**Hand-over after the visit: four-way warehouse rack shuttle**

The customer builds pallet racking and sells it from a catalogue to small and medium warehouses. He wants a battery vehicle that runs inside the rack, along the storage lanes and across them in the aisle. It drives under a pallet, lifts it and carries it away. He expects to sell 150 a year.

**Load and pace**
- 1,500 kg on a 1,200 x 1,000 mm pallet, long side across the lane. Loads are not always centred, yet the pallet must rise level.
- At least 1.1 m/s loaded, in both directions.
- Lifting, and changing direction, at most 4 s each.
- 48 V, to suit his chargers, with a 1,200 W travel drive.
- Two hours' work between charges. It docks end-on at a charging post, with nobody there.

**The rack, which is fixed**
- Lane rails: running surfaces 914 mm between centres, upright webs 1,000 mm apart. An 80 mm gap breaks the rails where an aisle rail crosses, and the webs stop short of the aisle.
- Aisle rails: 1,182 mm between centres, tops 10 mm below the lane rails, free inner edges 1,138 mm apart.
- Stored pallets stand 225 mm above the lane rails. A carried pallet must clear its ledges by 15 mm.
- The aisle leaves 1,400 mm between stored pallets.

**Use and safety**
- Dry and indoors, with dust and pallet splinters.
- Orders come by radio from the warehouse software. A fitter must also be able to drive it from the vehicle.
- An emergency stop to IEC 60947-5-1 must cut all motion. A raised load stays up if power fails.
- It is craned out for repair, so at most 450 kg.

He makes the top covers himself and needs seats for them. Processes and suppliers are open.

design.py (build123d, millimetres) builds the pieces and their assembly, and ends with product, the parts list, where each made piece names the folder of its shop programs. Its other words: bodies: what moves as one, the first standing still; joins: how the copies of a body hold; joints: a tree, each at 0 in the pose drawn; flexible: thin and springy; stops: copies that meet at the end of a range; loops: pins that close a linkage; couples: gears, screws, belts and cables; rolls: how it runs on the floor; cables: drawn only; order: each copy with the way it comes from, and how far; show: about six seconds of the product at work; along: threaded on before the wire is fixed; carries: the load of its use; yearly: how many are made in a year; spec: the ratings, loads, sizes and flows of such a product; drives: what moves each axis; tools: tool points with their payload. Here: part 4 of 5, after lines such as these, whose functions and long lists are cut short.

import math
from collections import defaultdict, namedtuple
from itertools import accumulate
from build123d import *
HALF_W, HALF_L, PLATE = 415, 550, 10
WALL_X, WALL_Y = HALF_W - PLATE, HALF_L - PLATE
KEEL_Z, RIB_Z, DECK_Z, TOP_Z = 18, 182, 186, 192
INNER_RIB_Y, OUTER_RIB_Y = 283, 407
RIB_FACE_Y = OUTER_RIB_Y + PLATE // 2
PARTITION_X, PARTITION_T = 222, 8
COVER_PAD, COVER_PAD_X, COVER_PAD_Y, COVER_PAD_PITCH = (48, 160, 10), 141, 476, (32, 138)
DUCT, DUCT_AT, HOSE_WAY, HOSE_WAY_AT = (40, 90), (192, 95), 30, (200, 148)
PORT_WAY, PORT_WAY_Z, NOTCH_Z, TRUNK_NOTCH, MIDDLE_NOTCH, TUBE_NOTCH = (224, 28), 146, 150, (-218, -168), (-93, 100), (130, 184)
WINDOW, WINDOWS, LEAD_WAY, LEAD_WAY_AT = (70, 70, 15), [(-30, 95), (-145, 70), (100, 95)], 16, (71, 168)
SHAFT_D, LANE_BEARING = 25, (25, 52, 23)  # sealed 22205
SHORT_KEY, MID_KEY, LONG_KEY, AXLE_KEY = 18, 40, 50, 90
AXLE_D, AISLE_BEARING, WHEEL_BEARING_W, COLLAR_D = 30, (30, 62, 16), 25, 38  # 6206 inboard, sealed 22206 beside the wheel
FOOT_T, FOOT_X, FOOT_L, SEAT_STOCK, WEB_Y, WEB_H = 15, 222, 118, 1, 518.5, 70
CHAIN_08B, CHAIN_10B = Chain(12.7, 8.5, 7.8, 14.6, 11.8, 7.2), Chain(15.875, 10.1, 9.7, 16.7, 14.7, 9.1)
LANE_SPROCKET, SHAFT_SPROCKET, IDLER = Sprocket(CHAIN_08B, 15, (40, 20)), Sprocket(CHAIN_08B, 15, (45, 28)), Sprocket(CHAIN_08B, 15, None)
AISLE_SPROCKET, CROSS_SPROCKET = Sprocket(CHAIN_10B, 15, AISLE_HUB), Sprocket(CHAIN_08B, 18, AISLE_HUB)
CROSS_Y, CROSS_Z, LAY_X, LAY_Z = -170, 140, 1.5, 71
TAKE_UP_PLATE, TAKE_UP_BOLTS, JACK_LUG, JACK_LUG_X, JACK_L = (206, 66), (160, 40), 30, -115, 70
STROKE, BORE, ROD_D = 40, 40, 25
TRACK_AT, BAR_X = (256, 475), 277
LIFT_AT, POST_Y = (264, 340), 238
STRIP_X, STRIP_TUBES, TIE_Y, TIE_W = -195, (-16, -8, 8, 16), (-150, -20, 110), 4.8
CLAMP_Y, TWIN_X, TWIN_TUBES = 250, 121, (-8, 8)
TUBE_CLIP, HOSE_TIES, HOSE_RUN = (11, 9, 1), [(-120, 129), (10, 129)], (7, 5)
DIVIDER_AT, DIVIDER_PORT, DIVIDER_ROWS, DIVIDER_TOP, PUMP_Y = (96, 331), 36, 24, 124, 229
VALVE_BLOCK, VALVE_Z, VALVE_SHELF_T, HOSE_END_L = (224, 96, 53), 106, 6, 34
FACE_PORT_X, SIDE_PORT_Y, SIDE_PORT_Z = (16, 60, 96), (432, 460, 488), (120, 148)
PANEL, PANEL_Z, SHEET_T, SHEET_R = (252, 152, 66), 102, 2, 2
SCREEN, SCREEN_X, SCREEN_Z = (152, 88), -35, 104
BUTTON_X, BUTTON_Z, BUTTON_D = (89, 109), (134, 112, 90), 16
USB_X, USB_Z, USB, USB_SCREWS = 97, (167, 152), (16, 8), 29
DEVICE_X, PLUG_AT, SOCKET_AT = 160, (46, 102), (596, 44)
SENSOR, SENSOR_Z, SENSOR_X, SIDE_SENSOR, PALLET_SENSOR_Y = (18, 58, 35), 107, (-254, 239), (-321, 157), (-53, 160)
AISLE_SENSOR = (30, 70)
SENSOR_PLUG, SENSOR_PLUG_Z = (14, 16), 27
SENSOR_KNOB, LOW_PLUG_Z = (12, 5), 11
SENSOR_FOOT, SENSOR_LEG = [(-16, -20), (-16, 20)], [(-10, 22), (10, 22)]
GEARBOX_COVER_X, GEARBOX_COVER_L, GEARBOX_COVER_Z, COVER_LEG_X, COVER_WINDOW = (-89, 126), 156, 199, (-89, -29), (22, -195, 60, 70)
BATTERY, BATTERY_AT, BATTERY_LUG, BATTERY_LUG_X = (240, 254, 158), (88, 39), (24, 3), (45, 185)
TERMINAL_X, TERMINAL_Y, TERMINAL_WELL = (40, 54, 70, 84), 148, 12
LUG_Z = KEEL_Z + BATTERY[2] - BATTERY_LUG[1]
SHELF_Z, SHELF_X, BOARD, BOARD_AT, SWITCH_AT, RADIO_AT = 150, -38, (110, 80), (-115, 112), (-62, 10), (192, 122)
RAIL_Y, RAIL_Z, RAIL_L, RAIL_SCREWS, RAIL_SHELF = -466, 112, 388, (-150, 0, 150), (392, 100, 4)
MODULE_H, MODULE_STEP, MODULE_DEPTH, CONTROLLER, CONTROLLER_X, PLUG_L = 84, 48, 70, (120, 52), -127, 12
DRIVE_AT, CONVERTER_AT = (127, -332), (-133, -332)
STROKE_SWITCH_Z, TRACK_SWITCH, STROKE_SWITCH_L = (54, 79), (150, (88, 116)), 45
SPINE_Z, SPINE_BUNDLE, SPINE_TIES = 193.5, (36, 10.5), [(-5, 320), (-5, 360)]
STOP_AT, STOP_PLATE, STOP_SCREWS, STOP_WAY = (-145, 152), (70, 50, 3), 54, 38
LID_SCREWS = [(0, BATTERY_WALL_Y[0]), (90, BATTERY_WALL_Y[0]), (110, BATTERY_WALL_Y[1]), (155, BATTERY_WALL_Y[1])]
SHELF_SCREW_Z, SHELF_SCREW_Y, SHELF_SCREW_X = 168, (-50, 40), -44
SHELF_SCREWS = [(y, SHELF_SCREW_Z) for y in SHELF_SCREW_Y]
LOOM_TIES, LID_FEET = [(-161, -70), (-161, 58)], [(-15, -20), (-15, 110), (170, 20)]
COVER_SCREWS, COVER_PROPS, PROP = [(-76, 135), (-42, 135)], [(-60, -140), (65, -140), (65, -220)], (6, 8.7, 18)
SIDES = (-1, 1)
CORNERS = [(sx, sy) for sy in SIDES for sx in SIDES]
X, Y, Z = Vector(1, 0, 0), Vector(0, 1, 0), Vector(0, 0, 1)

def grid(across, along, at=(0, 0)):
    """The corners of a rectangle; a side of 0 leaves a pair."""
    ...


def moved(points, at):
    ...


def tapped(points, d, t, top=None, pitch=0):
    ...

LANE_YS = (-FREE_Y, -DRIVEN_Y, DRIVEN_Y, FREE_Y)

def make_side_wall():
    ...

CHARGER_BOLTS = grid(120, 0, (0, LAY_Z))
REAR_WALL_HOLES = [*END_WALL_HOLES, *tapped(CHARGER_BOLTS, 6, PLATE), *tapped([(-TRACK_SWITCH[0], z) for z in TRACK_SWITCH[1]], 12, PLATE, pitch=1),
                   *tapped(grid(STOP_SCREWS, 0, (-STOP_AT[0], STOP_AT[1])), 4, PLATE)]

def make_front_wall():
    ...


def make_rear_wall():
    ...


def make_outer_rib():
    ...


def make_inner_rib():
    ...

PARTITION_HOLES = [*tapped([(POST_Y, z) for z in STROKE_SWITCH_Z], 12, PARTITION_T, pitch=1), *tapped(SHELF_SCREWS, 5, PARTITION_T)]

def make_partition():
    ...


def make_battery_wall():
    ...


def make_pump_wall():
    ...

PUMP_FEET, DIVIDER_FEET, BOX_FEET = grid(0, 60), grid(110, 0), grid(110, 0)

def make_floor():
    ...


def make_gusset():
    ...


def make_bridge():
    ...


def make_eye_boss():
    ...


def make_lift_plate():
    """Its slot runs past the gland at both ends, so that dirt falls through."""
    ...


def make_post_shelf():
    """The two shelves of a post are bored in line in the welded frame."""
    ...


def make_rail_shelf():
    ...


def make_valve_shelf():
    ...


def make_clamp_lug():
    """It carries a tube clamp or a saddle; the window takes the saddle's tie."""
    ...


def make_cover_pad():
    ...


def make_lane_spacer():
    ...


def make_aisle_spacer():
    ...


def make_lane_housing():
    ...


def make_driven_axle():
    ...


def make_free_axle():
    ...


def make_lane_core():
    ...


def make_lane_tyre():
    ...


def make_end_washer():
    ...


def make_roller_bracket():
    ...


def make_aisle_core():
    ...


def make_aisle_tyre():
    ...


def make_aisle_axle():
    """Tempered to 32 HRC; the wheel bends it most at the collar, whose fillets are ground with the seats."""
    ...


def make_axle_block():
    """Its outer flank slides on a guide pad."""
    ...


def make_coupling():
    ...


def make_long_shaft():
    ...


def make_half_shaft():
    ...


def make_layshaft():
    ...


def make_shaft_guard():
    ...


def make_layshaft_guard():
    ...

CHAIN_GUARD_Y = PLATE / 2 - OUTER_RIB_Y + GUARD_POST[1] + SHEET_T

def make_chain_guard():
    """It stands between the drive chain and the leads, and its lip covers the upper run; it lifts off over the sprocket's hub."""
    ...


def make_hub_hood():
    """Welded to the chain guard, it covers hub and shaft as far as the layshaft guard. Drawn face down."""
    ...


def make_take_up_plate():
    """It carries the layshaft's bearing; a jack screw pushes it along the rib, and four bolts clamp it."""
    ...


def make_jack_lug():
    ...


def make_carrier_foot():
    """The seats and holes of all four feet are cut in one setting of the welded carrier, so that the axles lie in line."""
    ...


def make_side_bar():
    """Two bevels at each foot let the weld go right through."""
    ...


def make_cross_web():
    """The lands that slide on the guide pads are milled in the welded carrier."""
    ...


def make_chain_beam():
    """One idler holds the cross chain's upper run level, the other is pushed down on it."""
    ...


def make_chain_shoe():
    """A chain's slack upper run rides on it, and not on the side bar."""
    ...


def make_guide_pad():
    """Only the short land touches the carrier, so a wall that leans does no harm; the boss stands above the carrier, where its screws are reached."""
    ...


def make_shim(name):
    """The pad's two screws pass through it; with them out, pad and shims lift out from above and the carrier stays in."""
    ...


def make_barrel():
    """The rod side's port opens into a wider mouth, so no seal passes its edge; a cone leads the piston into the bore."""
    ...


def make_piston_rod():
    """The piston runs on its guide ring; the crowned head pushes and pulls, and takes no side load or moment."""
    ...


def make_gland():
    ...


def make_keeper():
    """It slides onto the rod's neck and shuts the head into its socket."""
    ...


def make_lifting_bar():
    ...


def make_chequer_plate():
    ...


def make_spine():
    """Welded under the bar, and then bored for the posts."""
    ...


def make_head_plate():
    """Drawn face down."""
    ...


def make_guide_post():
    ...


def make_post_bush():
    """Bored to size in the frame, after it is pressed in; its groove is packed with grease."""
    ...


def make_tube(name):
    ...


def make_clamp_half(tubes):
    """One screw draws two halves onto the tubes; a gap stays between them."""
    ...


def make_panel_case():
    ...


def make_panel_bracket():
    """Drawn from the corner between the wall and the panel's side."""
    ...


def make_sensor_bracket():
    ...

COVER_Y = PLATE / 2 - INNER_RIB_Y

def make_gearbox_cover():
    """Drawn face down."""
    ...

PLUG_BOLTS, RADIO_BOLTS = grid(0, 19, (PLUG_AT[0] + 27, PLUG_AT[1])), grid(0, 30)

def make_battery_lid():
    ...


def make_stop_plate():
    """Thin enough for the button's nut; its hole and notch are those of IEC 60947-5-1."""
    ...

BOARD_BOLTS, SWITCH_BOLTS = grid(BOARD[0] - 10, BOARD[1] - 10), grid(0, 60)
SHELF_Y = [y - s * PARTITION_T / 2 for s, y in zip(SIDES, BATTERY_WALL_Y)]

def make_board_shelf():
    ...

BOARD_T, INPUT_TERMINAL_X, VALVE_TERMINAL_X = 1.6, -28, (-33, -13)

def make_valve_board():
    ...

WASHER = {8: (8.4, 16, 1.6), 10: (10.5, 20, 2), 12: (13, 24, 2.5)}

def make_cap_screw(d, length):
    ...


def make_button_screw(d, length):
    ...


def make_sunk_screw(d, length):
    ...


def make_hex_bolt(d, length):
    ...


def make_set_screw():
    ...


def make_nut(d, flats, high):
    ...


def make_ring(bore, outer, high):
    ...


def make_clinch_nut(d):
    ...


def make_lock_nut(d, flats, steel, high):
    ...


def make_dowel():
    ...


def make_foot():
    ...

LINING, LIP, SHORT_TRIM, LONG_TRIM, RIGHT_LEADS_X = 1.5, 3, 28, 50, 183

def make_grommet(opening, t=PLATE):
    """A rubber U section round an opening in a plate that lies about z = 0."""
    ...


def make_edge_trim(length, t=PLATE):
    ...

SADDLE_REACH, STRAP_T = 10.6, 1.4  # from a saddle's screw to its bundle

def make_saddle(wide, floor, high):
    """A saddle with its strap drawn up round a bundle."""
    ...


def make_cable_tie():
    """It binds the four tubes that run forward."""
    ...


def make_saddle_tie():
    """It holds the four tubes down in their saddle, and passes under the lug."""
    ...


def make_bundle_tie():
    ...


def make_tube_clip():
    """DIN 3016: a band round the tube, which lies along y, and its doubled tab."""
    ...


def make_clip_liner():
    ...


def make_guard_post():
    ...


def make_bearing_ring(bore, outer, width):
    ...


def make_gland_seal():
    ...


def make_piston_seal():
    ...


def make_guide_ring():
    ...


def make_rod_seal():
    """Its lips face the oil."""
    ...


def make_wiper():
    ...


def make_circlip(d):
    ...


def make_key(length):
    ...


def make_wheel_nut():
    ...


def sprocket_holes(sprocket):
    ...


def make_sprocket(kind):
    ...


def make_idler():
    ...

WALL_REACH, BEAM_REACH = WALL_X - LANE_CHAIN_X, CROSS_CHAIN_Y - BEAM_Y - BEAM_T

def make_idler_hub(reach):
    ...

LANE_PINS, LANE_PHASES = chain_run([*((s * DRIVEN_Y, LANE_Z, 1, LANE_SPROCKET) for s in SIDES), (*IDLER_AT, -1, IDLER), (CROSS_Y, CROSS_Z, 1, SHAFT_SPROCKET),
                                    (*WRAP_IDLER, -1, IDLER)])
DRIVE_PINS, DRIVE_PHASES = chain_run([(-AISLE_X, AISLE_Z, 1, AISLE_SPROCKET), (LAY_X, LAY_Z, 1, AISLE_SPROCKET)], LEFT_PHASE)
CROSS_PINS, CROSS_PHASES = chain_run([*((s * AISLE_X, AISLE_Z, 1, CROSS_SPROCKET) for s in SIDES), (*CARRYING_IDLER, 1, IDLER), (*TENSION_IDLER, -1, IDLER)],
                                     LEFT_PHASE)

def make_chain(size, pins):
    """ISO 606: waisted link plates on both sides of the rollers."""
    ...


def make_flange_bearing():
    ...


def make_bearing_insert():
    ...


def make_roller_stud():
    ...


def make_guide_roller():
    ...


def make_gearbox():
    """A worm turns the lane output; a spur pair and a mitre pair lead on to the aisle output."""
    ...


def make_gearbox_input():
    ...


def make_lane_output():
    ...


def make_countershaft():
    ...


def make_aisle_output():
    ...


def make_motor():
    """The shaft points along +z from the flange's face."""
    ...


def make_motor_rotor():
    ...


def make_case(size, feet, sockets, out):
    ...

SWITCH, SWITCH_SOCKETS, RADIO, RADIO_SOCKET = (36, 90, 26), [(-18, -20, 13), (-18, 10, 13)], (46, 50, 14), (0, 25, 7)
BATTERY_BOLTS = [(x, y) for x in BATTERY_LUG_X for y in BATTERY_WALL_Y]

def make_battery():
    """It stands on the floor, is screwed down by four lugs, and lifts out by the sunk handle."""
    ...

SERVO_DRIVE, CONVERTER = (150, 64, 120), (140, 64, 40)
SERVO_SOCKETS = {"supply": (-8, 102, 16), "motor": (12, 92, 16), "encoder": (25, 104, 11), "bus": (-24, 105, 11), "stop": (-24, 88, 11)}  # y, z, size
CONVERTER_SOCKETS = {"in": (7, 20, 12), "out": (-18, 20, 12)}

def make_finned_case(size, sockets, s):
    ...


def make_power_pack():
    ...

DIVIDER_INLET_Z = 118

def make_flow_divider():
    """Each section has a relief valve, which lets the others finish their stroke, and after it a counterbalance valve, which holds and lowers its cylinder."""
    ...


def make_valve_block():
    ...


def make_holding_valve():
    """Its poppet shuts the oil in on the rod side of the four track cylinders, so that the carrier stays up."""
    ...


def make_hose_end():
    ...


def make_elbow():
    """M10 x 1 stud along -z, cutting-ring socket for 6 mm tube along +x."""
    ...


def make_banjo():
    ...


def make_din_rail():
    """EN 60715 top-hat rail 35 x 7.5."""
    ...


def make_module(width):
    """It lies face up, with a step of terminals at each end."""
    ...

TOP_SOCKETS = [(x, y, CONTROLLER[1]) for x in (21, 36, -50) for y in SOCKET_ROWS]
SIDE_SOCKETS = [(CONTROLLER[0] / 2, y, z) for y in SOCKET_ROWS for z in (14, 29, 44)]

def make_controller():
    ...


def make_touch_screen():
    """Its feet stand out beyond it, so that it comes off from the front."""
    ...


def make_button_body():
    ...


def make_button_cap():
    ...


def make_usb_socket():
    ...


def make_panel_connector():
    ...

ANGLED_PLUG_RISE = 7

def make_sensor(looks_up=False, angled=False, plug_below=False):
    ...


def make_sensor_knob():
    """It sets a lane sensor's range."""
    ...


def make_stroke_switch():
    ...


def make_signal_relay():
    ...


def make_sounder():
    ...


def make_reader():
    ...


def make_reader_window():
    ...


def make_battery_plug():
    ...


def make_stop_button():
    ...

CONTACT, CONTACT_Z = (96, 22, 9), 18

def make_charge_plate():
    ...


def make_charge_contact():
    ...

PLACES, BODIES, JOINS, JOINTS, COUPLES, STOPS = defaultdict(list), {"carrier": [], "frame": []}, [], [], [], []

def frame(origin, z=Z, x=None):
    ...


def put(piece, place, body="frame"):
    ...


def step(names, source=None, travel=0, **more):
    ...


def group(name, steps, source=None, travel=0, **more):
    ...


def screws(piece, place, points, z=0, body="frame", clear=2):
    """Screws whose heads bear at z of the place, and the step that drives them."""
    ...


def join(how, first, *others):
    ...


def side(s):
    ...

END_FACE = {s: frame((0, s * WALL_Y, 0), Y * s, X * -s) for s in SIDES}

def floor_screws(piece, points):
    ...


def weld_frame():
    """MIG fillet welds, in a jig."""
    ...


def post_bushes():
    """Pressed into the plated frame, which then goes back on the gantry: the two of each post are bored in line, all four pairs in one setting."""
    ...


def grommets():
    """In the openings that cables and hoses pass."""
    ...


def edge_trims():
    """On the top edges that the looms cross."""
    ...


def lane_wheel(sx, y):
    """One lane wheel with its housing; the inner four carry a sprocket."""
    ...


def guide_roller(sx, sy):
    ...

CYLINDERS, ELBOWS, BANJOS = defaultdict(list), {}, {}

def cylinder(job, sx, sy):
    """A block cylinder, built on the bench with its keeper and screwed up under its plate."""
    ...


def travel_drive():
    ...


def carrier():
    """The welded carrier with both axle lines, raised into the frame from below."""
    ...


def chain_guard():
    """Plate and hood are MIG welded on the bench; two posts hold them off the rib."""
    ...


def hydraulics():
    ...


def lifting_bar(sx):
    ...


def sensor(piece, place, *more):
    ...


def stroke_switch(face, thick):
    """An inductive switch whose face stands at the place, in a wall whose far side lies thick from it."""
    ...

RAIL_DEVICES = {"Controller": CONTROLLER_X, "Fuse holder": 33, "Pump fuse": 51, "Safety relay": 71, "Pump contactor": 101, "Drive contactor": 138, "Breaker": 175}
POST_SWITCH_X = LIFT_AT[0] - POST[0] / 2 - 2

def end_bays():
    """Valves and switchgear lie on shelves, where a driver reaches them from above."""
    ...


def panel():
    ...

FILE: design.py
def centre_bay():
    steps, rib = [], frame((0, -INNER_RIB_Y - PLATE / 2, 0), -Y, X)
    for piece, at in (("Servo drive", DRIVE_AT), ("Converter", CONVERTER_AT)):
        steps += [step(put(piece, Pos(*at, KEEL_Z)), Z, 200), floor_screws("Button screw M5x12", moved(BOX_FEET, at))]
    steps += [step([put("Hose tie", rib * Pos(*p) * Rot(Z=-90)) for p in HOSE_TIES], Z, 80), screws("Button screw M4x8", rib, HOSE_TIES, SHEET_T, clear=14)]
    shelf, board = put("Board shelf", Pos(Z=SHELF_Z)), Pos(*BOARD_AT, SHELF_Z + 8)
    standoffs = [put("Standoff", board * Pos(*p, -8)) for p in BOARD_BOLTS]
    join("press", shelf, *standoffs)
    nuts = [put("Clinch nut M4", frame((*p, SHELF_Z), -Z)) for p in LOOM_TIES]
    join("press", shelf, *nuts)
    bench = [step(shelf), step(standoffs, -Z, 12), step(nuts, -Z, 6), step(put("Network switch", Pos(*SWITCH_AT, SHELF_Z + SHEET_T)), Z, 20),
             screws("Button screw M4x8", frame((*SWITCH_AT, SHELF_Z), -Z, X), SWITCH_BOLTS)]
    return [*steps, *group("shelf", bench, Z, 80), screws("Button screw M5x10", frame((-PARTITION_X, 0, 0), X, Y), SHELF_SCREWS, SHEET_T),
            *(screws("Button screw M5x10", frame((SHELF_SCREW_X, y, SHELF_SCREW_Z), Y * -s), [(0, 0)], SHEET_T) for s, y in zip(SIDES, SHELF_Y)),
            step([put("Loom tie", Pos(*p, SHELF_Z + SHEET_T)) for p in LOOM_TIES], Z, 50), screws("Button screw M4x8", Pos(Z=SHELF_Z + SHEET_T), LOOM_TIES, SHEET_T),
            step(put("Valve board", board), Z, 50), screws("Button screw M3x6", board, BOARD_BOLTS, BOARD_T)]


def tops():
    """Battery, the two pale plates and the cover pads."""
    lid = Pos(Z=RIB_Z + SHEET_T)
    pair = [put(piece, lid * Pos(*PLUG_AT) * Rot(Z=a)) for piece, a in (("Battery socket", 0), ("Battery plug", 180))]
    plate, nuts = put("Battery lid", Pos(Z=RIB_Z)), [put("Clinch nut M3", frame((*p, RIB_Z), -Z)) for p in PLUG_BOLTS]
    feet = [put("Rubber foot", Pos(*p, RIB_Z)) for p in LID_FEET]
    join("press", plate, *nuts)
    join("glue", plate, *feet)
    bench = [step(plate), step(nuts + feet, -Z, 6), step(put("Radio", lid * Pos(*RADIO_AT)), Z, 20),
             screws("Button screw M4x8", frame((*RADIO_AT, RIB_Z), -Z, X), RADIO_BOLTS),
             step(pair, Z, 20), screws("Cap screw M3x16", lid, PLUG_BOLTS, 12)]
    cover, nuts = put("Gearbox cover", frame((0, 0, GEARBOX_COVER_Z), -Z, X)), [put("Clinch nut M4", frame((x, COVER_Y + SHEET_T, z), Y)) for x, z in COVER_SCREWS]
    props = [put("Cover prop", frame((*p, GEARBOX_COVER_Z), -Z)) for p in COVER_PROPS]
    join("press", cover, *nuts, *props)
    steps = [*group("cover", [step(cover), step(nuts, Y, 6), step(props, Z, 24)], Z, 90),
             screws("Cap screw M4x16", frame((0, COVER_Y - PLATE, 0), -Y, X), COVER_SCREWS),
             step(put("Battery", Pos()), Z, 200), screws("Button screw M4x8", Pos(Z=LUG_Z), BATTERY_BOLTS, BATTERY_LUG[1]),
             *group("lid", bench, Z, 40), screws("Button screw M4x8", lid, LID_SCREWS)]
    for sx, sy in CORNERS:
        pad = Pos(sx * COVER_PAD_X, sy * COVER_PAD_Y, DECK_Z)
        steps += [step(put("Cover pad", pad), Z, 20), screws("Sunk screw M4x16", pad, grid(*COVER_PAD_PITCH), COVER_PAD[2] - 0.02)]
    return steps


def sensors():
    steps = sensor("Crossing sensor", frame((-HALF_W, *SIDE_SENSOR), -X, -Y))
    for s in SIDES:
        for x in SENSOR_X:
            steps += sensor("Lane sensor", END_FACE[s] * Pos(x, SENSOR_Z, PLATE), "Sensor knob")
        steps += sensor("Aisle sensor", frame((s * HALF_W, AISLE_SENSOR[0] - (s + 1) * SENSOR_FOOT[0][0], AISLE_SENSOR[1]), X * s, Y * s))
        for y in PALLET_SENSOR_Y:
            steps += sensor("Pallet sensor", frame((s * WALL_X, y, SIDE_SENSOR[1]), X * -s, -Y))
    return steps


def rear_face():
    steps, face = [], WEB_Y + PLATE + 2
    for z in TRACK_SWITCH[1]:
        steps += stroke_switch(frame((TRACK_SWITCH[0], face, z), Y, X), HALF_L - face)
    plate = END_FACE[1] * Pos(0, LAY_Z, PLATE)
    unit = [put("Charge plate", plate), put("Plus contact", plate * Pos(0, CONTACT_Z)), put("Minus contact", plate * Pos(0, -CONTACT_Z))]
    join("press", *unit)  # its maker moulds the contacts in
    return [*steps, step(unit, Y, 20), screws("Cap screw M6x20", END_FACE[1], CHARGER_BOLTS, PLATE + 10)]


ORDER = [*weld_frame(), *post_bushes(), *grommets(),
         *(s for sx in SIDES for y in LANE_YS for s in lane_wheel(sx, y)),
         *(s for job in ("lift", "track") for corner in CORNERS for s in cylinder(job, *corner)),
         *travel_drive(), *end_bays(), *sensors(), *carrier(), *chain_guard(),
         *(s for corner in CORNERS for s in guide_roller(*corner)),
         *centre_bay(), *edge_trims(), *hydraulics(), *lifting_bar(-1), *lifting_bar(1), *panel(), *rear_face(), *tops(),
         step([put("Bundle tie", frame((*at, SPINE_Z + 2.2), -Y, X)) for at in SPINE_TIES], in_place="tied")]

# To change track the carrier stands on the aisle wheels and pushes the frame up, with the lane wheels.
for name, on, moves in (("lift right", "frame", "right bar"), ("lift left", "frame", "left bar"), ("track change", "carrier", "frame")):
    barrel, piston, gland = CYLINDERS[on if moves == "frame" else moves][0]
    JOINTS.insert(0, {"name": name, "type": "slide", "on": on, "moves": moves, "at": list(PLACES["Barrel"][int(barrel.rpartition("-")[2]) - 1].position),
                      "axis": [0, 0, 1], "range": [0, STROKE]})
    STOPS.extend([{"joint": name, "at": 0, "between": [piston, barrel]}, {"joint": name, "at": STROKE, "between": [piston, gland]}])


def copies(piece, shape):
    return [place * shape for place in PLACES[piece]]


def made(folder, material, finish):
    return {"folder": folder, "material": material, "finish": finish}


def bought(name, finish=None, grams=None, threads=(), material="steel"):
    if grams is None:
        return {"bought": name, **({"finish": finish} if finish else {})}
    return {"bought": name, "finish": finish, "material": material, "grams": grams, **({"threads": list(threads)} if threads else {})}


def female(holes):
    return [{"male": False, "d": h.d, "pitch": h.pitch, "from": list(h.at), "to": list(Vector(h.at) + Vector(h.along) * h.depth)} for h in holes if h.pitch]


def male(d, pitch, z0, z1):
    return [{"male": True, "d": d, "pitch": pitch, "from": [0, 0, z0], "to": [0, 0, z1]}]


def sprocket_entry(chain, kind, grams):
    name = f"sprocket {chain}, {kind.teeth} hardened teeth, bore 25 with keyway, hub {kind.hub[0]} x {kind.hub[1]}"
    return bought(name, "blackened steel", grams, female(sprocket_holes(kind)))


def nut_thread(d, pitch, high):
    return female(tapped([(0, 0)], d, high, pitch=pitch))


# ---- Cables and hoses

CABLES = []


def cable(d, *corners, finish="black rubber"):
    """A cable past the corners, each rounded as widely as its legs allow."""
    points = [Vector(p) for p in corners]
    legs = [b - a for a, b in zip(points, points[1:])]
    ways = [leg.normalized() for leg in legs]
    turns = [0, *(math.tan(math.radians(a.get_angle(b)) / 2) for a, b in zip(ways, ways[1:])), 0]
    marks = [(points[0], ways[0])]
    for k in range(1, len(legs)):
        r = min(10 * d, *(legs[n].length / (turns[n] + turns[n + 1] + 1e-9) for n in (k - 1, k)))
        before, after = ways[k - 1], ways[k]
        marks.append((points[k] - before * r * turns[k], before))
        if turns[k] > 0.25:
            marks.append((points[k] + (after - before).normalized() * r * (math.hypot(1, turns[k]) - 1), (before + after).normalized()))
        marks.append((points[k] + after * r * turns[k], after))
    marks.append((points[-1], ways[-1]))
    marks = [marks[0], *(m for m, after in zip(marks[1:], marks[2:]) if min((m[0] - after[0]).length, (m[0] - points[0]).length) > 1.5), marks[-1]]
    CABLES.append({"d": d, "finish": finish, "through": [["frame", [round(v, 2) for v in at], [round(v, 3) for v in heading]] for at, heading in marks]})


def strand(route, left, up=0):
    """The place of one cable in a bundle, to the left of its middle and above it."""
    points = [Vector(p) for p in route]
    sides = [Z.cross(b - a).normalized() for a, b in zip(points, points[1:])]
    return [p + (a + b) * left / (1 + a.dot(b)) + Z * up for p, a, b in zip(points, sides[:1] + sides, sides + sides[-1:])]


def loom(d, start, route, left, up, finish):
    """One cable of a bundle, with its own way in and its own way out."""
    cable(d, *start, *strand(route, left, up), *finish)


# The looms, from the rear forward; nothing that crosses the deck stands higher than 202, so a pallet meets only the treads.
TRUNK_Z, LAYER = 164.5, 4.8
TRUNK = [(-194, 165, TRUNK_Z), (-194, -316, TRUNK_Z), (-88, -384, 189)]
BRANCH = [(-8, 250, SPINE_Z), (-105, 228, 182), (-194, 222, TRUNK_Z), *TRUNK[1:]]
SPINE_LOOM = [(0, 470, SPINE_Z), *BRANCH]
SWEEP = [*BRANCH, (-74, -432, 190), (-8, -508, 182)]
OVER_GUARD_Y = CHAIN_GUARD_Y + 9
STEP_Z, FRONT_END, REAR_END = RAIL_Z + MODULE_STEP, RAIL_Y - MODULE_H // 2, RAIL_Y + MODULE_H // 2  # of the devices on the rail


def to_top(n):
    """Down into a plug on the controller's top."""
    x, y, z = Vector(TOP_SOCKETS[n]) + Vector(CONTROLLER_X, RAIL_Y, RAIL_Z + PLUG_L)
    return [(x, y, z + 19), (x, y, z)]


def to_side(n, from_bay=True):
    """Over the chain guard and through the window of the front rib into a plug on the controller's side."""
    x, y, z = Vector(SIDE_SOCKETS[n]) + Vector(CONTROLLER_X + PLUG_L, RAIL_Y, RAIL_Z)
    lane, level = x + 17 + 7 * (n // 3), PORT_WAY_Z + 7 * (n % 3 - 1)
    return [(lane, OVER_GUARD_Y, level), (lane, -OUTER_RIB_Y, level)] * from_bay + [(lane, y, z), (x, y, z)]


def to_step(x, y, d):
    """Down into a terminal of a device on the rail."""
    return [(x, y, STEP_Z + 3 * d), (x, y, STEP_Z)]


def to_end(x, y, z):
    return [(x, y, z), (x, FRONT_END, z)]


def from_servo(socket, x, dy=0, dz=0):
    y, z, _ = SERVO_SOCKETS[socket]
    return [(at, DRIVE_AT[1] + y + dy, KEEL_Z + z + dz) for at in (DRIVE_AT[0] - SERVO_DRIVE[0] / 2 - PLUG_L, x)]


def from_converter(socket):
    """Level out of a plug on the converter, to beside the hub's hood."""
    y, z, _ = CONVERTER_SOCKETS[socket]
    x, y = CONVERTER_AT[0] + CONVERTER[0] / 2 + PLUG_L, CONVERTER_AT[1] + y
    return [(x, y, KEEL_Z + z), (x + 19, y, KEEL_Z + z)]


def from_switch(n):
    x, y, z = Vector(SWITCH_SOCKETS[n]) + Vector(*SWITCH_AT, SHELF_Z + SHEET_T)
    return [(x - PLUG_L, y, z), (x - 2 * PLUG_L - 16, y, z)]


def power_cables():
    plug_z, well = RIB_Z + SHEET_T + 8, KEEL_Z + BATTERY[2] - TERMINAL_WELL + 8
    breaker, drive, pump, pump_fuse, fuse = (RAIL_DEVICES[name] for name in ("Breaker", "Drive contactor", "Pump contactor", "Pump fuse", "Fuse holder"))
    for k, s in enumerate(SIDES):
        y, rear, front = PLUG_AT[1] + s * 8, REAR_END - 9 - s * 4, FRONT_END + 10 - s * 4
        cable(7, (PLUG_AT[0] + 42, y, plug_z), (120 - s * 4, y, plug_z), (120 - s * 4, 160 - s * 4, plug_z + 2), (TERMINAL_X[k], TERMINAL_Y, plug_z + 4),
              (TERMINAL_X[k], TERMINAL_Y, well))
        loom(7, [(PLUG_AT[0] - 42, y, plug_z), (s * 4 - 26, y, plug_z), (s * 4 - 26, 226 + s * 4, plug_z)], SWEEP[1:], 14 + s * 3.5, 0,
             [(50, -520 + s * 4, 181), (120, -520 + s * 4, 181), *to_step(breaker - s * 9, FRONT_END + 9, 7)])
        cable(5.5, (s * 3, 555, LAY_Z + 38), (s * 3, 556, 150), (s * 3, 566, SPINE_Z), (s * 3, 480, SPINE_Z), (s * 3, 245 + s * 3, SPINE_Z),
              (82 + s * 5, 200 + s * 3, SPINE_Z), (TERMINAL_X[2 + k], TERMINAL_Y, SPINE_Z), (TERMINAL_X[2 + k], TERMINAL_Y, well))
        loom(5.5, [(s * 3 - 130, PUMP_Y, KEEL_Z + 108 + PLUG_L), (s * 3 - 130, PUMP_Y, TRUNK_Z), (s * 3 - 186, 205, TRUNK_Z)], [*TRUNK, SWEEP[-2]], 1.3 + s * 2.8, 0,
             [(-20, rear - 8, 186), *to_step(pump_fuse + s * 4, rear, 7)])
        x, y = 9 - s * 3, -529 - s * 3
        cable(5.5, *from_servo("supply", x, s * 3), (x, OVER_GUARD_Y, PORT_WAY_Z), (x, y + 20, PORT_WAY_Z), (x + 20, y, PORT_WAY_Z), *to_end(drive + s * 9, y, PORT_WAY_Z))
        for d, start, finish, y in ((5.5, breaker + s * 9, drive + s * 9 + 3, rear), (5.5, drive + s * 9 - 3, pump + s * 9, rear), (3, pump + s * 9 - 5, fuse + s * 4, rear),
                                    (5.5, pump + s * 9, pump_fuse + s * 4, front)):
            cable(d, *to_step(start, y, d)[::-1], *to_step(finish, y, d))
    cable(6, *from_converter("in"), (-33, -325, 130), (-3, -365, 153), (-3, -528, 153), *to_end(fuse, -528, 153))
    cable(6, *from_converter("out"), (-33, -337, 139), *to_side(6))
    for d, (dy, dz) in zip((4.5, 4.5, 4.5, 4), grid(5, 5)):
        cable(d, *from_servo("motor", -30, dy, dz), (dy - 201, -320 + dy, 88 + dz), (dy - 201, 36 - dy, 88 + dz), (-177, 36 - dy, 88 + dz))
    cable(6, *from_servo("encoder", 0), (-196, -322, 97), (-200, 76, 97), (-177, 76, 90))


def control_cables():
    relay, pump = RAIL_DEVICES["Safety relay"], RAIL_DEVICES["Pump contactor"]
    cable(5, *to_side(13, False)[::-1], (-10, -528, 137), *to_end(relay - 5, -528, 137))
    cable(3, *to_side(12, False)[::-1], (-10, -523, 126), *to_end(pump + 5, -523, 126))
    for x, z in ((pump - 3, 130), (RAIL_DEVICES["Drive contactor"], 134)):
        cable(3, *to_end(relay + 5, -518, z)[::-1], *to_end(x, -518, z))
    cable(5, *from_servo("stop", 21), (21, OVER_GUARD_Y, PORT_WAY_Z), (relay, -380, PORT_WAY_Z), (relay, REAR_END, PORT_WAY_Z))
    cable(5, *from_servo("bus", 0), (-20, OVER_GUARD_Y, PORT_WAY_Z), *to_side(7)[1:])
    loom(6, [(BOARD_AT[0] + INPUT_TERMINAL_X, 72, 165), (BOARD_AT[0] + INPUT_TERMINAL_X, 30, 165), (-206, -10, TRUNK_Z)], TRUNK[1:], -12.6, 0, to_top(3))
    loom(5, [*from_switch(0), (-212, -24, TRUNK_Z)], TRUNK[1:], -18.2, 0, to_top(4))
    y, z = RADIO_AT[1] + RADIO_SOCKET[1] + PLUG_L, RIB_Z + SHEET_T + RADIO_SOCKET[2]
    cable(5, (RADIO_AT[0], y, z), (RADIO_AT[0], 192, z), (60, 216, 182), (-95, 196, z), (-124, 70, 186), *from_switch(1)[::-1])
    loom(5, [(STOP_AT[0] + 9, 520, STOP_AT[1]), (-98, 520, STOP_AT[1]), (-98, 520, SPINE_Z), (-95, 440, 195), (-17, 400, SPINE_Z)], SWEEP, -7, 0,
         to_end(relay, -530, 154))
    for s, x in zip(SIDES, (BOARD_AT[0] + x for x in VALVE_TERMINAL_X)):
        cable(6, (s * 48, 508, 186), (s * 13, 508, 188), (s * 9, 440, SPINE_Z), (s * 9, 258 + s * 4, SPINE_Z), (x, 222 + s * 4, 176), (x, 190, 165), (x, 152, 165))


SENSOR_TOP, SENSOR_OUT, LOW_PLUG_END = SENSOR[1] / 2 + SENSOR_PLUG[1], HALF_L + LOW_PLUG_Z, SENSOR_Z - SENSOR[1] / 2 - PLUG_L


def sensor_cables():
    for n, (s, x) in enumerate(zip((1, -1), SENSOR_X)):
        start = [(-x - 9, SENSOR_OUT, LOW_PLUG_END), (-x - 9, SENSOR_OUT, 44), (s * 206, SENSOR_OUT, 44), (s * 206, SENSOR_OUT + 16, 180), (s * 14, SENSOR_OUT + 16, 180)]
        loom(5, start, SPINE_LOOM, s * 14, LAYER, to_top(7 - 5 * n))
    for k, z in enumerate(TRACK_SWITCH[1]):
        x, y = TRACK_SWITCH[0], WEB_Y + PLATE + 2 + STROKE_SWITCH_L
        loom(4, [(x, y, z), (x, y + 15, z), (130 - 40 * k, y + 15, 184), (4 + 5 * k, 585, 184)], SPINE_LOOM, 1 + 6 * k, LAYER, to_top(8 + k))
    for k, z in enumerate(STROKE_SWITCH_Z):
        tail, x = POST_SWITCH_X - STROKE_SWITCH_L, 180 + 7 * k
        loom(4, [(tail, POST_Y, z), (x, POST_Y, z), (x, POST_Y, 188), (110, 226, 196)], BRANCH, -4 - 5 * k, LAYER, to_top(5 + k))
        loom(4, [(-tail, POST_Y, z), (-172 - 5 * k, POST_Y, z), (-172 - 5 * k, POST_Y, TRUNK_Z + LAYER)], TRUNK, 18.5 - 37 * k, LAYER, to_top(k))
    # The outer bays: pallet sensors inside the walls, obstacle and crossing sensors outside.
    left = [(-296, -28, 130), (-245, -28, 108), (-190, -28, 108), (-192, -332, 108), (-75, -345, 143)]
    x = sum(TUBE_NOTCH) / 2
    right = [(256, -70, 125), (256, -145, 75), (x, -145, 75), (x, -255, 160), (x, -308, 160), (40, -345, 154)]
    inside, z = WALL_X - SENSOR[2] - 3 - PLUG_L, SIDE_SENSOR[1]
    for k, y in enumerate(PALLET_SENSOR_Y):
        cable(4, (-inside, y - 9, z), (-338 + 8 * k, y - 9, z), (-332, -39 + 8 * k, 146), *strand(left, 8 * k - 11, 6), *to_side(k))
        cable(4, (inside, y - 9, z), (300, y - 9, z), *[(250, y - 9, 145)] * k, *strand(right, -6 * k), *to_side(2 + k))
    arch, out = [(-452, -62, 186), (-430, -50, 197.5), (-385, -34, 197.5), (-347, -28, 168)], HALF_W + SENSOR_PLUG_Z
    y, z = AISLE_SENSOR[0] - 9, AISLE_SENSOR[1] + SENSOR_TOP
    cable(7, (-out, y, z), (-out, y, 145), (-452, -20, 194), *strand(arch, 4)[1:], *strand(left, 7), *to_side(8))
    y, top = SIDE_SENSOR[0] - 9 + SENSOR_PLUG[1], SIDE_SENSOR[1] + SENSOR[1] / 2 + ANGLED_PLUG_RISE
    cable(4.5, (-out, y, top), (-out, y + 30, top), (-454, -225, 180), *strand(arch, -4), *strand(left, -1), *to_side(4))
    cable(7, (out, LEAD_WAY_AT[0], z), (out, *LEAD_WAY_AT), (HALF_W + 2, *LEAD_WAY_AT), (350, *LEAD_WAY_AT), (264, 40, 146), *strand(right, 7), *to_side(9))


def front_cables():
    """The slack of the leads on the front wall hangs in loops beside the panel."""
    def over_left(k, n):
        x = -190 - 7 * k
        return [(x, -578, 150), (x, -554, 196), *to_top(n)]

    def over_right(k, n):
        x, inner = 191 + 7 * k, RIGHT_LEADS_X - 10 + 7 * k
        return [(x + 6, -578, 140), (x, -558, 190), (inner, -500, 195), (inner, -405, 192), (inner, -362, 162), (90, -364, 160), *to_side(n)]

    (x0, x1), y, z = (x + 9 for x in SENSOR_X), -SENSOR_OUT, LOW_PLUG_END
    cable(6, (x0, y, z), (x0, y, 38), (-208, -586, 38), (-210, -562, 125), *over_left(2, 10)[1:])
    cable(6, (x1, y, z), (x1, y, 36), (214, -580, 36), *over_right(2, 10))
    for k, z in enumerate((PANEL_Z + 20, PANEL_Z - 14)):
        cable(2.5, (-171, -562, z), (-184, -566, z), (-196, -590, 56), (-212 + 6 * k, -592, 36), (-226 + 6 * k, -578, 62), (-200 + 5 * k, -588, 120),
              *over_left(k, 14 - k)[1:], finish="white rubber")
        cable(6, (-171, -560, z - 10), (-192, -560, z - 10), (-214 + 8 * k, -563, 44 - 8 * k), (-218 + 12 * k, -608, 50), (-200 + 5 * k, -580, 120),
              *over_left(k, 12 - k)[1:])
    cable(7, (PANEL[0] / 2 + 38, -SOCKET_AT[0], SOCKET_AT[1]), (226, -596, 38), (214, -584, 100), *over_right(1, 14))
    cable(6, (DEVICE_X + 26, -568, 143), (DEVICE_X + 46, -568, 143), (212, -600, 100), (176, -600, 56), (138, -596, 80), (146, -598, 126), (190, -600, 116),
          (192, -590, 56), (226, -562, 56), (206, -566, 130), *over_right(0, 11)[1:])
    cable(4, (DEVICE_X + 20, -561, PANEL_Z - 6), (196, -561, PANEL_Z - 6), (188, -570, 50), (204, -596, 46), *over_right(3, 5))
    # Inside the panel case.
    tail = (PANEL[0] / 2 - 14, -SOCKET_AT[0], SOCKET_AT[1])
    for x in BUTTON_X:
        for k, z in enumerate(BUTTON_Z):
            cable(2, (x, -588, z), (x, -566 - 6 * k, z), (84, -566 - 6 * k, 62), (84, tail[1], tail[2] + 2 * k - 2), (tail[0], tail[1], tail[2] + 2 * k - 2))
    for k, z in enumerate(USB_Z):
        cable(3, (USB_X, -588, z), (USB_X, -572, z), (70, -572, z), (70, -598, 144 - 14 * k), (SCREEN_X + 84, -598, 144 - 14 * k))
    cable(5, (SCREEN_X + 84, -598, 70), (72, -598, 70), (80, tail[1], tail[2]), tail)


def from_banjo(name, run):
    return [(BANJOS[name] * Pos(16 + d, 0, 6)).position for d in (0, run)]


def hoses():
    """Pump to valves, valves to the dividers' inlets and pilots, and the rod side of each cylinder back to the valves."""
    (supply, pilot_x, inlet_x), (near, *far), (low, high), (way_x, way_z) = FACE_PORT_X, SIDE_PORT_Y, SIDE_PORT_Z, HOSE_WAY_AT
    face, flank, row = RIB_FACE_Y - HOSE_END_L, VALVE_BLOCK[0] / 2 + HOSE_END_L, DIVIDER_AT[1] - DIVIDER_ROWS / 2
    for s in SIDES:
        cable(9, (s * 15, PUMP_Y, KEEL_Z + 116), (s * 15, PUMP_Y, 165), (s * 15, 305, 162), (s * supply, 355, PORT_WAY_Z), (s * supply, face, PORT_WAY_Z))
        for d, x in ((8, s * inlet_x), (7, s * pilot_x)):
            cable(d, (x, row, DIVIDER_INLET_Z), (x, row, PORT_WAY_Z), (x, face, PORT_WAY_Z))
        cable(7, *from_banjo(f"lift rear {side(s)}", 10), (s * way_x, 392, way_z), (s * way_x, near, high), (s * flank, near, high))
        cable(7, *from_banjo(f"track rear {side(s)}", TRACK_AT[1] - 16 - near), (s * 178, near, low), (s * flank, near, low))
    d, tie_y = HOSE_RUN[0], -INNER_RIB_Y - PLATE / 2 - HOSE_RUN[1] - HOSE_RUN[0] / 2
    lower, upper = (HOSE_TIES[0][1] + SADDLE_REACH + d * k for k in (0.5, 1.5))
    channel = [(-DUCT_AT[0], y, z) for y, z in ((-250, 68), (95, 68), (160, 116), (300, 116))]
    starts = ([*from_banjo("lift front left", 16), (-200, -303, 96)],
              [*from_banjo("track front left", 22), (-way_x - 3, -437, way_z), (-way_x, -368, way_z), (-196, -335, 72)],
              [*from_banjo("track front right", 24), (way_x + 3, -437, way_z), (way_x, -373, way_z), (way_x - 4, tie_y, upper), (-160, tie_y, upper),
               (-186, -356, 116), (-188, -320, 64)],
              [*from_banjo("lift front right", LIFT_AT[1] - 16 + tie_y), (-150, tie_y, lower), (-176, -345, 112), (-184, -312, 72)])
    for start, (u, v), y, z in zip(starts, grid(2, 2), (far[0], far[0], far[1], far[1]), (low, high, low, high)):
        x, level = 5.2 * u - way_x, way_z + 5.2 * v
        past_elbow = [(x, 422, level), (-172, 452, (low + high) / 2 + 8 * v), (-172, y, z)] if y == far[1] else [(x, 420, level), (x + 8, y, z)]
        cable(7, *start, *strand(channel, -4 * u, 4 * v), (x, 365, level), *past_elbow, (-flank, y, z))


for wire_up in (power_cables, control_cables, sensor_cables, front_cables, hoses):
    wire_up()


if __name__ == "__main__":
    assembly = Compound(children=[
        *copies("Side wall", make_side_wall()),  # Side wall
        *copies("Front wall", make_front_wall()),  # Front wall
        *copies("Rear wall", make_rear_wall()),  # Rear wall
        *copies("Outer rib", make_outer_rib()),  # Outer rib
        *copies("Inner rib", make_inner_rib()),  # Inner rib
        *copies("Partition", make_partition()),  # Partition
        *copies("Battery wall", make_battery_wall()),  # Battery wall
        *copies("Pump wall", make_pump_wall()),  # Pump wall
        *copies("Floor", make_floor()),  # Floor
        *copies("Gusset", make_gusset()),  # Gusset
        *copies("Bridge", make_bridge()),  # Bridge
        *copies("Eye boss", make_eye_boss()),  # Eye boss
        *copies("Lift plate", make_lift_plate()),  # Lift plate
        *copies("Post shelf", make_post_shelf()),  # Post shelf
        *copies("Rail shelf", make_rail_shelf()),  # Rail shelf
        *copies("Valve shelf", make_valve_shelf()),  # Valve shelf
        *copies("Jack lug", make_jack_lug()),  # Jack lug
        *copies("Clamp lug", make_clamp_lug()),  # Clamp lug
        *copies("Chain guard", make_chain_guard()),  # Chain guard
        *copies("Hub hood", make_hub_hood()),  # Hub hood
        *copies("Take-up plate", make_take_up_plate()),  # Take-up plate
        *copies("Carrier foot", make_carrier_foot()),  # Carrier foot
        *copies("Side bar", make_side_bar()),  # Side bar
        *copies("Cross web", make_cross_web()),  # Cross web
        *copies("Chain beam", make_chain_beam()),  # Chain beam
        *copies("Lifting bar", make_lifting_bar()),  # Lifting bar
        *copies("Spine", make_spine()),  # Spine
        *copies("Head plate", make_head_plate()),  # Head plate
        *copies("Keeper", make_keeper()),  # Keeper
        *copies("Cover pad", make_cover_pad()),  # Cover pad
        *copies("Guide pad", make_guide_pad()),  # Guide pad
        *copies("Thick shim", make_shim("Thick shim")),  # Thick shim
        *copies("Thin shim", make_shim("Thin shim")),  # Thin shim
        *copies("Fine shim", make_shim("Fine shim")),  # Fine shim
        *copies("Chain shoe", make_chain_shoe()),  # Chain shoe
        *copies("Clamp half", make_clamp_half(STRIP_TUBES)),  # Clamp half
        *copies("Twin clamp half", make_clamp_half(TWIN_TUBES)),  # Twin clamp half
        *copies("Lane housing", make_lane_housing()),  # Lane housing
        *copies("Lane spacer", make_lane_spacer()),  # Lane spacer
        *copies("Aisle spacer", make_aisle_spacer()),  # Aisle spacer
        *copies("Coupling", make_coupling()),  # Coupling

        *copies("Axle block", make_axle_block()),  # Axle block
        *copies("Barrel", make_barrel()),  # Barrel
        *copies("End washer", make_end_washer()),  # End washer
        *copies("Driven axle", make_driven_axle()),  # Driven axle
        *copies("Free axle", make_free_axle()),  # Free axle
        *copies("Aisle axle", make_aisle_axle()),  # Aisle axle
        *copies("Lane wheel core", make_lane_core()),  # Lane wheel core
        *copies("Aisle wheel core", make_aisle_core()),  # Aisle wheel core
        *copies("Lane tyre", make_lane_tyre()),  # Lane tyre
        *copies("Aisle tyre", make_aisle_tyre()),  # Aisle tyre
        *copies("Roller bracket", make_roller_bracket()),  # Roller bracket
        *copies("Shaft guard", make_shaft_guard()),  # Shaft guard
        *copies("Layshaft guard", make_layshaft_guard()),  # Layshaft guard
        *copies("Long shaft", make_long_shaft()),  # Long shaft
        *copies("Half shaft", make_half_shaft()),  # Half shaft
        *copies("Layshaft", make_layshaft()),  # Layshaft
        *copies("Piston rod", make_piston_rod()),  # Piston rod
        *copies("Guide post", make_guide_post()),  # Guide post
        *copies("Gland", make_gland()),  # Gland
        *copies("Post bush", make_post_bush()),  # Post bush
        *copies("Chequer plate", make_chequer_plate()),  # Chequer plate
        *copies("Tube lift front left", make_tube("lift front left")),  # Tube lift front left
        *copies("Tube lift front right", make_tube("lift front right")),  # Tube lift front right
        *copies("Tube lift rear left", make_tube("lift rear left")),  # Tube lift rear left
        *copies("Tube lift rear right", make_tube("lift rear right")),  # Tube lift rear right
        *copies("Tube track front left", make_tube("track front left")),  # Tube track front left
        *copies("Tube track front right", make_tube("track front right")),  # Tube track front right
        *copies("Tube track rear left", make_tube("track rear left")),  # Tube track rear left
        *copies("Tube track rear right", make_tube("track rear right")),  # Tube track rear right
        *copies("Panel case", make_panel_case()),  # Panel case
        *copies("Panel bracket", make_panel_bracket()),  # Panel bracket
        *copies("Sensor bracket", make_sensor_bracket()),  # Sensor bracket
        *copies("Board shelf", make_board_shelf()),  # Board shelf
        *copies("Gearbox cover", make_gearbox_cover()),  # Gearbox cover
        *copies("Battery lid", make_battery_lid()),  # Battery lid
        *copies("Stop plate", make_stop_plate()),  # Stop plate
        *copies("Valve board", make_valve_board()),  # Valve board
        *copies("Cap screw M3x16", make_cap_screw(3, 16)),  # Cap screw M3x16
        *copies("Cap screw M3x25", make_cap_screw(3, 25)),  # Cap screw M3x25
        *copies("Cap screw M4x8", make_cap_screw(4, 8)),  # Cap screw M4x8
        *copies("Cap screw M4x16", make_cap_screw(4, 16)),  # Cap screw M4x16
        *copies("Cap screw M6x12", make_cap_screw(6, 12)),  # Cap screw M6x12
        *copies("Cap screw M6x20", make_cap_screw(6, 20)),  # Cap screw M6x20
        *copies("Cap screw M6x60", make_cap_screw(6, 60)),  # Cap screw M6x60
        *copies("Cap screw M8x16", make_cap_screw(8, 16)),  # Cap screw M8x16
        *copies("Cap screw M8x25", make_cap_screw(8, 25)),  # Cap screw M8x25
        *copies("Cap screw M8x110", make_cap_screw(8, 110)),  # Cap screw M8x110
        *copies("Button screw M3x6", make_button_screw(3, 6)),  # Button screw M3x6
        *copies("Button screw M3x8", make_button_screw(3, 8)),  # Button screw M3x8
        *copies("Button screw M3x12", make_button_screw(3, 12)),  # Button screw M3x12
        *copies("Button screw M4x8", make_button_screw(4, 8)),  # Button screw M4x8
        *copies("Button screw M4x12", make_button_screw(4, 12)),  # Button screw M4x12
        *copies("Button screw M5x10", make_button_screw(5, 10)),  # Button screw M5x10
        *copies("Button screw M5x12", make_button_screw(5, 12)),  # Button screw M5x12
        *copies("Button screw M5x25", make_button_screw(5, 25)),  # Button screw M5x25
        *copies("Button screw M8x16", make_button_screw(8, 16)),  # Button screw M8x16
        *copies("Button screw M8x20", make_button_screw(8, 20)),  # Button screw M8x20
        *copies("Sunk screw M4x12", make_sunk_screw(4, 12)),  # Sunk screw M4x12
        *copies("Sunk screw M4x16", make_sunk_screw(4, 16)),  # Sunk screw M4x16
        *copies("Sunk screw M4x20", make_sunk_screw(4, 20)),  # Sunk screw M4x20
        *copies("Sunk screw M5x20", make_sunk_screw(5, 20)),  # Sunk screw M5x20
        *copies("Sunk screw M6x16", make_sunk_screw(6, 16)),  # Sunk screw M6x16
        *copies("Sunk screw M8x20", make_sunk_screw(8, 20)),  # Sunk screw M8x20
        *copies("Sunk screw M8x25", make_sunk_screw(8, 25)),  # Sunk screw M8x25
        *copies("Hex bolt M8x20", make_hex_bolt(8, 20)),  # Hex bolt M8x20
        *copies("Hex bolt M10x25", make_hex_bolt(10, 25)),  # Hex bolt M10x25
        *copies("Hex bolt M10x70", make_hex_bolt(10, JACK_L)),  # Hex bolt M10x70
        *copies("Hex bolt M12x25", make_hex_bolt(12, 25)),  # Hex bolt M12x25
        *copies("Hex bolt M12x30", make_hex_bolt(12, 30)),  # Hex bolt M12x30
        *copies("Set screw M6x6", make_set_screw()),  # Set screw M6x6
        *copies("Dowel", make_dowel()),  # Dowel
        *copies("Nut M10", make_nut(10, 16, 8.4)),  # Nut M10
        *copies("Lock nut M12", make_lock_nut(12, 18, 10.8, 14.4)),  # Lock nut M12
        *copies("Washer M8", make_ring(*WASHER[8])),  # Washer M8
        *copies("Washer M10", make_ring(*WASHER[10])),  # Washer M10
        *copies("Thin nut M12", make_nut(12, 18, 6)),  # Thin nut M12
        *copies("Washer M12", make_ring(*WASHER[12])),  # Washer M12
        *copies("Clinch nut M3", make_clinch_nut(3)),  # Clinch nut M3
        *copies("Clinch nut M4", make_clinch_nut(4)),  # Clinch nut M4
        *copies("Cover prop", make_ring(*PROP)),  # Cover prop
        *copies("Rubber foot", make_foot()),  # Rubber foot
        *copies("Loom tie", make_saddle(44, 8.6, 12)),  # Loom tie
        *copies("Hose tie", make_saddle(2 * HOSE_RUN[0], HOSE_RUN[1], HOSE_RUN[0])),  # Hose tie
        *copies("Tube clip", make_tube_clip()),  # Tube clip
        *copies("Clip liner", make_clip_liner()),  # Clip liner
        *copies("Guard post", make_guard_post()),  # Guard post
        *copies("Duct grommet", make_grommet(SlotOverall(DUCT[1], DUCT[0], rotation=90))),  # Duct grommet
        *copies("Thin duct grommet", make_grommet(SlotOverall(DUCT[1], DUCT[0], rotation=90), PARTITION_T)),  # Thin duct grommet
        *copies("Port grommet", make_grommet(SlotOverall(*PORT_WAY))),  # Port grommet
        *copies("Window grommet", make_grommet(RectangleRounded(*WINDOW), PARTITION_T)),  # Window grommet
        *copies("Hose grommet", make_grommet(Circle(HOSE_WAY / 2))),  # Hose grommet
        *copies("Lead grommet", make_grommet(Circle(LEAD_WAY / 2))),  # Lead grommet
        *copies("Short trim", make_edge_trim(SHORT_TRIM)),  # Short trim
        *copies("Long trim", make_edge_trim(LONG_TRIM)),  # Long trim
        *copies("Thin trim", make_edge_trim(LONG_TRIM, PARTITION_T)),  # Thin trim
        *copies("Cable tie", make_cable_tie()),  # Cable tie
        *copies("Saddle tie", make_saddle_tie()),  # Saddle tie
        *copies("Bundle tie", make_bundle_tie()),  # Bundle tie
        *copies("Standoff", make_ring(3, 4.2, 8)),  # Standoff
        *copies("O ring 37", make_gland_seal()),  # O ring 37
        *copies("Piston seal", make_piston_seal()),  # Piston seal
        *copies("Guide ring", make_guide_ring()),  # Guide ring
        *copies("Rod seal", make_rod_seal()),  # Rod seal
        *copies("Wiper", make_wiper()),  # Wiper
        *copies("Bearing 22205 outer", make_bearing_ring(34.2, *LANE_BEARING[1:])),  # Bearing 22205 outer
        *copies("Bearing 22205 inner", make_bearing_ring(LANE_BEARING[0], 33.6, LANE_BEARING[2])),  # Bearing 22205 inner
        *copies("Bearing 6206 outer", make_bearing_ring(40.6, *AISLE_BEARING[1:])),  # Bearing 6206 outer
        *copies("Bearing 6206 inner", make_bearing_ring(AISLE_BEARING[0], 40, AISLE_BEARING[2])),  # Bearing 6206 inner
        *copies("Bearing 22206 outer", make_bearing_ring(40.6, AISLE_BEARING[1], WHEEL_BEARING_W)),  # Bearing 22206 outer
        *copies("Bearing 22206 inner", make_bearing_ring(AISLE_BEARING[0], 40, WHEEL_BEARING_W)),  # Bearing 22206 inner
        *copies("Circlip 25", make_circlip(25)),  # Circlip 25
        *copies("Circlip 30", make_circlip(30)),  # Circlip 30
        *copies("Key 18", make_key(SHORT_KEY)),  # Key 18
        *copies("Key 40", make_key(MID_KEY)),  # Key 40
        *copies("Key 50", make_key(LONG_KEY)),  # Key 50
        *copies("Key 90", make_key(AXLE_KEY)),  # Key 90
        *copies("Wheel nut", make_wheel_nut()),  # Wheel nut
        *copies("Lane sprocket", make_sprocket(LANE_SPROCKET)),  # Lane sprocket
        *copies("Half shaft sprocket", make_sprocket(SHAFT_SPROCKET)),  # Half shaft sprocket
        *copies("Aisle sprocket", make_sprocket(AISLE_SPROCKET)),  # Aisle sprocket
        *copies("Cross sprocket", make_sprocket(CROSS_SPROCKET)),  # Cross sprocket
        *copies("Idler", make_idler()),  # Idler
        *copies("Idler hub", make_idler_hub(WALL_REACH)),  # Idler hub
        *copies("Short idler hub", make_idler_hub(BEAM_REACH)),  # Short idler hub
        *copies("Lane chain", make_chain(CHAIN_08B, LANE_PINS)),  # Lane chain
        *copies("Drive chain", make_chain(CHAIN_10B, DRIVE_PINS)),  # Drive chain
        *copies("Cross chain", make_chain(CHAIN_08B, CROSS_PINS)),  # Cross chain
        *copies("Flange bearing", make_flange_bearing()),  # Flange bearing
        *copies("Bearing insert", make_bearing_insert()),  # Bearing insert
        *copies("Roller stud", make_roller_stud()),  # Roller stud
        *copies("Guide roller", make_guide_roller()),  # Guide roller
        *copies("Gearbox", make_gearbox()),  # Gearbox
        *copies("Gearbox input", make_gearbox_input()),  # Gearbox input
        *copies("Lane output", make_lane_output()),  # Lane output
        *copies("Countershaft", make_countershaft()),  # Countershaft
        *copies("Aisle output", make_aisle_output()),  # Aisle output
        *copies("Motor", make_motor()),  # Motor
        *copies("Motor rotor", make_motor_rotor()),  # Motor rotor
        *copies("Power pack", make_power_pack()),  # Power pack
        *copies("Flow divider", make_flow_divider()),  # Flow divider
        *copies("Valve block", make_valve_block()),  # Valve block
        *copies("Holding valve", make_holding_valve()),  # Holding valve
        *copies("Elbow", make_elbow()),  # Elbow
        *copies("Banjo", make_banjo()),  # Banjo
        *copies("Hose end", make_hose_end()),  # Hose end
        *copies("Mounting rail", make_din_rail()),  # Mounting rail
        *copies("Controller", make_controller()),  # Controller
        *copies("Safety relay", make_module(22)),  # Safety relay
        *copies("Drive contactor", make_module(36)),  # Drive contactor
        *copies("Pump contactor", make_module(36)),  # Pump contactor
        *copies("Pump fuse", make_module(17.5)),  # Pump fuse
        *copies("Fuse holder", make_module(17.5)),  # Fuse holder
        *copies("Breaker", make_module(36)),  # Breaker
        *copies("Servo drive", make_finned_case(SERVO_DRIVE, SERVO_SOCKETS, -1)),  # Servo drive
        *copies("Converter", make_finned_case(CONVERTER, CONVERTER_SOCKETS, 1)),  # Converter
        *copies("Battery", make_battery()),  # Battery
        *copies("Network switch", make_case(SWITCH, SWITCH_BOLTS, SWITCH_SOCKETS, -X)),  # Network switch
        *copies("Radio", make_case(RADIO, RADIO_BOLTS, [RADIO_SOCKET], Y)),  # Radio
        *copies("Battery socket", make_battery_plug()),  # Battery socket
        *copies("Battery plug", make_battery_plug()),  # Battery plug
        *copies("Touch screen", make_touch_screen()),  # Touch screen
        *copies("Button", make_button_body()),  # Button
        *copies("White cap", make_button_cap()),  # White cap
        *copies("Yellow cap", make_button_cap()),  # Yellow cap
        *copies("Green cap", make_button_cap()),  # Green cap
        *copies("Blue cap", make_button_cap()),  # Blue cap
        *copies("Ring nut M16", make_ring(16, 19, 4)),  # Ring nut M16
        *copies("USB socket", make_usb_socket()),  # USB socket
        *copies("Panel connector", make_panel_connector()),  # Panel connector
        *copies("Lane sensor", make_sensor(plug_below=True)),  # Lane sensor
        *copies("Sensor knob", make_sensor_knob()),  # Sensor knob
        *copies("Aisle sensor", make_sensor()),  # Aisle sensor
        *copies("Crossing sensor", make_sensor(angled=True)),  # Crossing sensor
        *copies("Pallet sensor", make_sensor(looks_up=True)),  # Pallet sensor
        *copies("Stroke switch", make_stroke_switch()),  # Stroke switch
        *copies("Signal relay", make_signal_relay()),  # Signal relay
        *copies("Sounder", make_sounder()),  # Sounder
        *copies("Code reader", make_reader()),  # Code reader
        *copies("Reader window", make_reader_window()),  # Reader window
        *copies("Stop button", make_stop_button()),  # Stop button
        *copies("Stop button nut", make_ring(22, 29, 6)),  # Stop button nut
        *copies("Charge plate", make_charge_plate()),  # Charge plate
        *copies("Plus contact", make_charge_contact()),  # Plus contact
        *copies("Minus contact", make_charge_contact()),  # Minus contact
    ])

S355, C45, ALLOY, ZINC = "structural steel S355", "steel C45", "alloy steel 42CrMo4", "zinc steel"
GEARBOX = "shuttle gearbox, worm, spur and spiral bevel, with two hollow outputs, 15:1 and 20:1"  # bought complete from a gear maker
SERVO = "servo motor 48 V 1200 W, 3000 rpm, 3.8 N m, with holding brake and encoder"
BUTTON = "push button 16 mm, 24 V"

product = {
    "name": "Four-way pallet shuttle",
    "yearly": 150,
    "pieces": {
        "Side wall": made("side_wall", S355, ZINC),
        "Front wall": made("front_wall", S355, ZINC),
        "Rear wall": {**made("rear_wall", S355, ZINC), "threads": female(REAR_WALL_HOLES)},
        "Outer rib": made("outer_rib", S355, ZINC),
        "Inner rib": made("inner_rib", S355, ZINC),
        "Partition": {**made("partition", S355, ZINC), "threads": female(PARTITION_HOLES)},
        "Battery wall": made("battery_wall", S355, ZINC),
        "Pump wall": made("pump_wall", S355, ZINC),
        "Floor": made("floor", S355, ZINC),
        "Gusset": made("gusset", S355, ZINC),
        "Bridge": made("bridge", S355, ZINC),
        "Eye boss": made("eye_boss", S355, ZINC),
        "Lift plate": made("lift_plate", S355, ZINC),
        "Post shelf": made("post_shelf", S355, ZINC),
        "Rail shelf": made("rail_shelf", S355, ZINC),
        "Valve shelf": made("valve_shelf", S355, ZINC),
        "Jack lug": made("jack_lug", S355, ZINC),
        "Clamp lug": made("clamp_lug", S355, ZINC),
        "Chain guard": made("chain_guard", "steel DC01", ZINC),
        "Hub hood": made("hub_hood", "steel DC01", ZINC),
        "Take-up plate": made("take_up_plate", S355, ZINC),
        "Carrier foot": made("carrier_foot", S355, ZINC),
        "Side bar": made("side_bar", S355, ZINC),
        "Cross web": made("cross_web", S355, ZINC),
        "Chain beam": made("chain_beam", S355, ZINC),
        "Lifting bar": made("lifting_bar", S355, ZINC),
        "Spine": made("spine", S355, ZINC),
        "Head plate": made("head_plate", S355, ZINC),
        "Keeper": made("keeper", S355, ZINC),
        "Cover pad": made("cover_pad", "aluminium 6061-T6", "aluminium"),
        "Guide pad": made("guide_pad", "acetal (POM)", "white plastic"),
        "Thick shim": made("thick_shim", "stainless steel 304", "stainless steel"),
        "Thin shim": made("thin_shim", "stainless steel 304", "stainless steel"),
        "Fine shim": made("fine_shim", "stainless steel 304", "stainless steel"),
        "Chain shoe": made("chain_shoe", "acetal (POM)", "white plastic"),
        "Clamp half": made("clamp_half", "acetal (POM)", "white plastic"),
        "Twin clamp half": made("twin_clamp_half", "acetal (POM)", "black plastic"),
        "Lane housing": made("lane_housing", C45, ZINC),
        "Lane spacer": made("lane_spacer", C45, "steel"),
        "Aisle spacer": made("aisle_spacer", C45, "steel"),
        "Coupling": made("coupling", C45, ZINC),
        "Axle block": made("axle_block", C45, ZINC),
        "Barrel": made("barrel", C45, ZINC),
        "End washer": made("end_washer", C45, ZINC),
        "Driven axle": made("driven_axle", ALLOY, "blackened steel"),
        "Free axle": made("free_axle", ALLOY, "blackened steel"),
        "Aisle axle": made("aisle_axle", ALLOY, "blackened steel"),
        "Lane wheel core": made("lane_core", C45, ZINC),
        "Aisle wheel core": made("aisle_core", C45, ZINC),
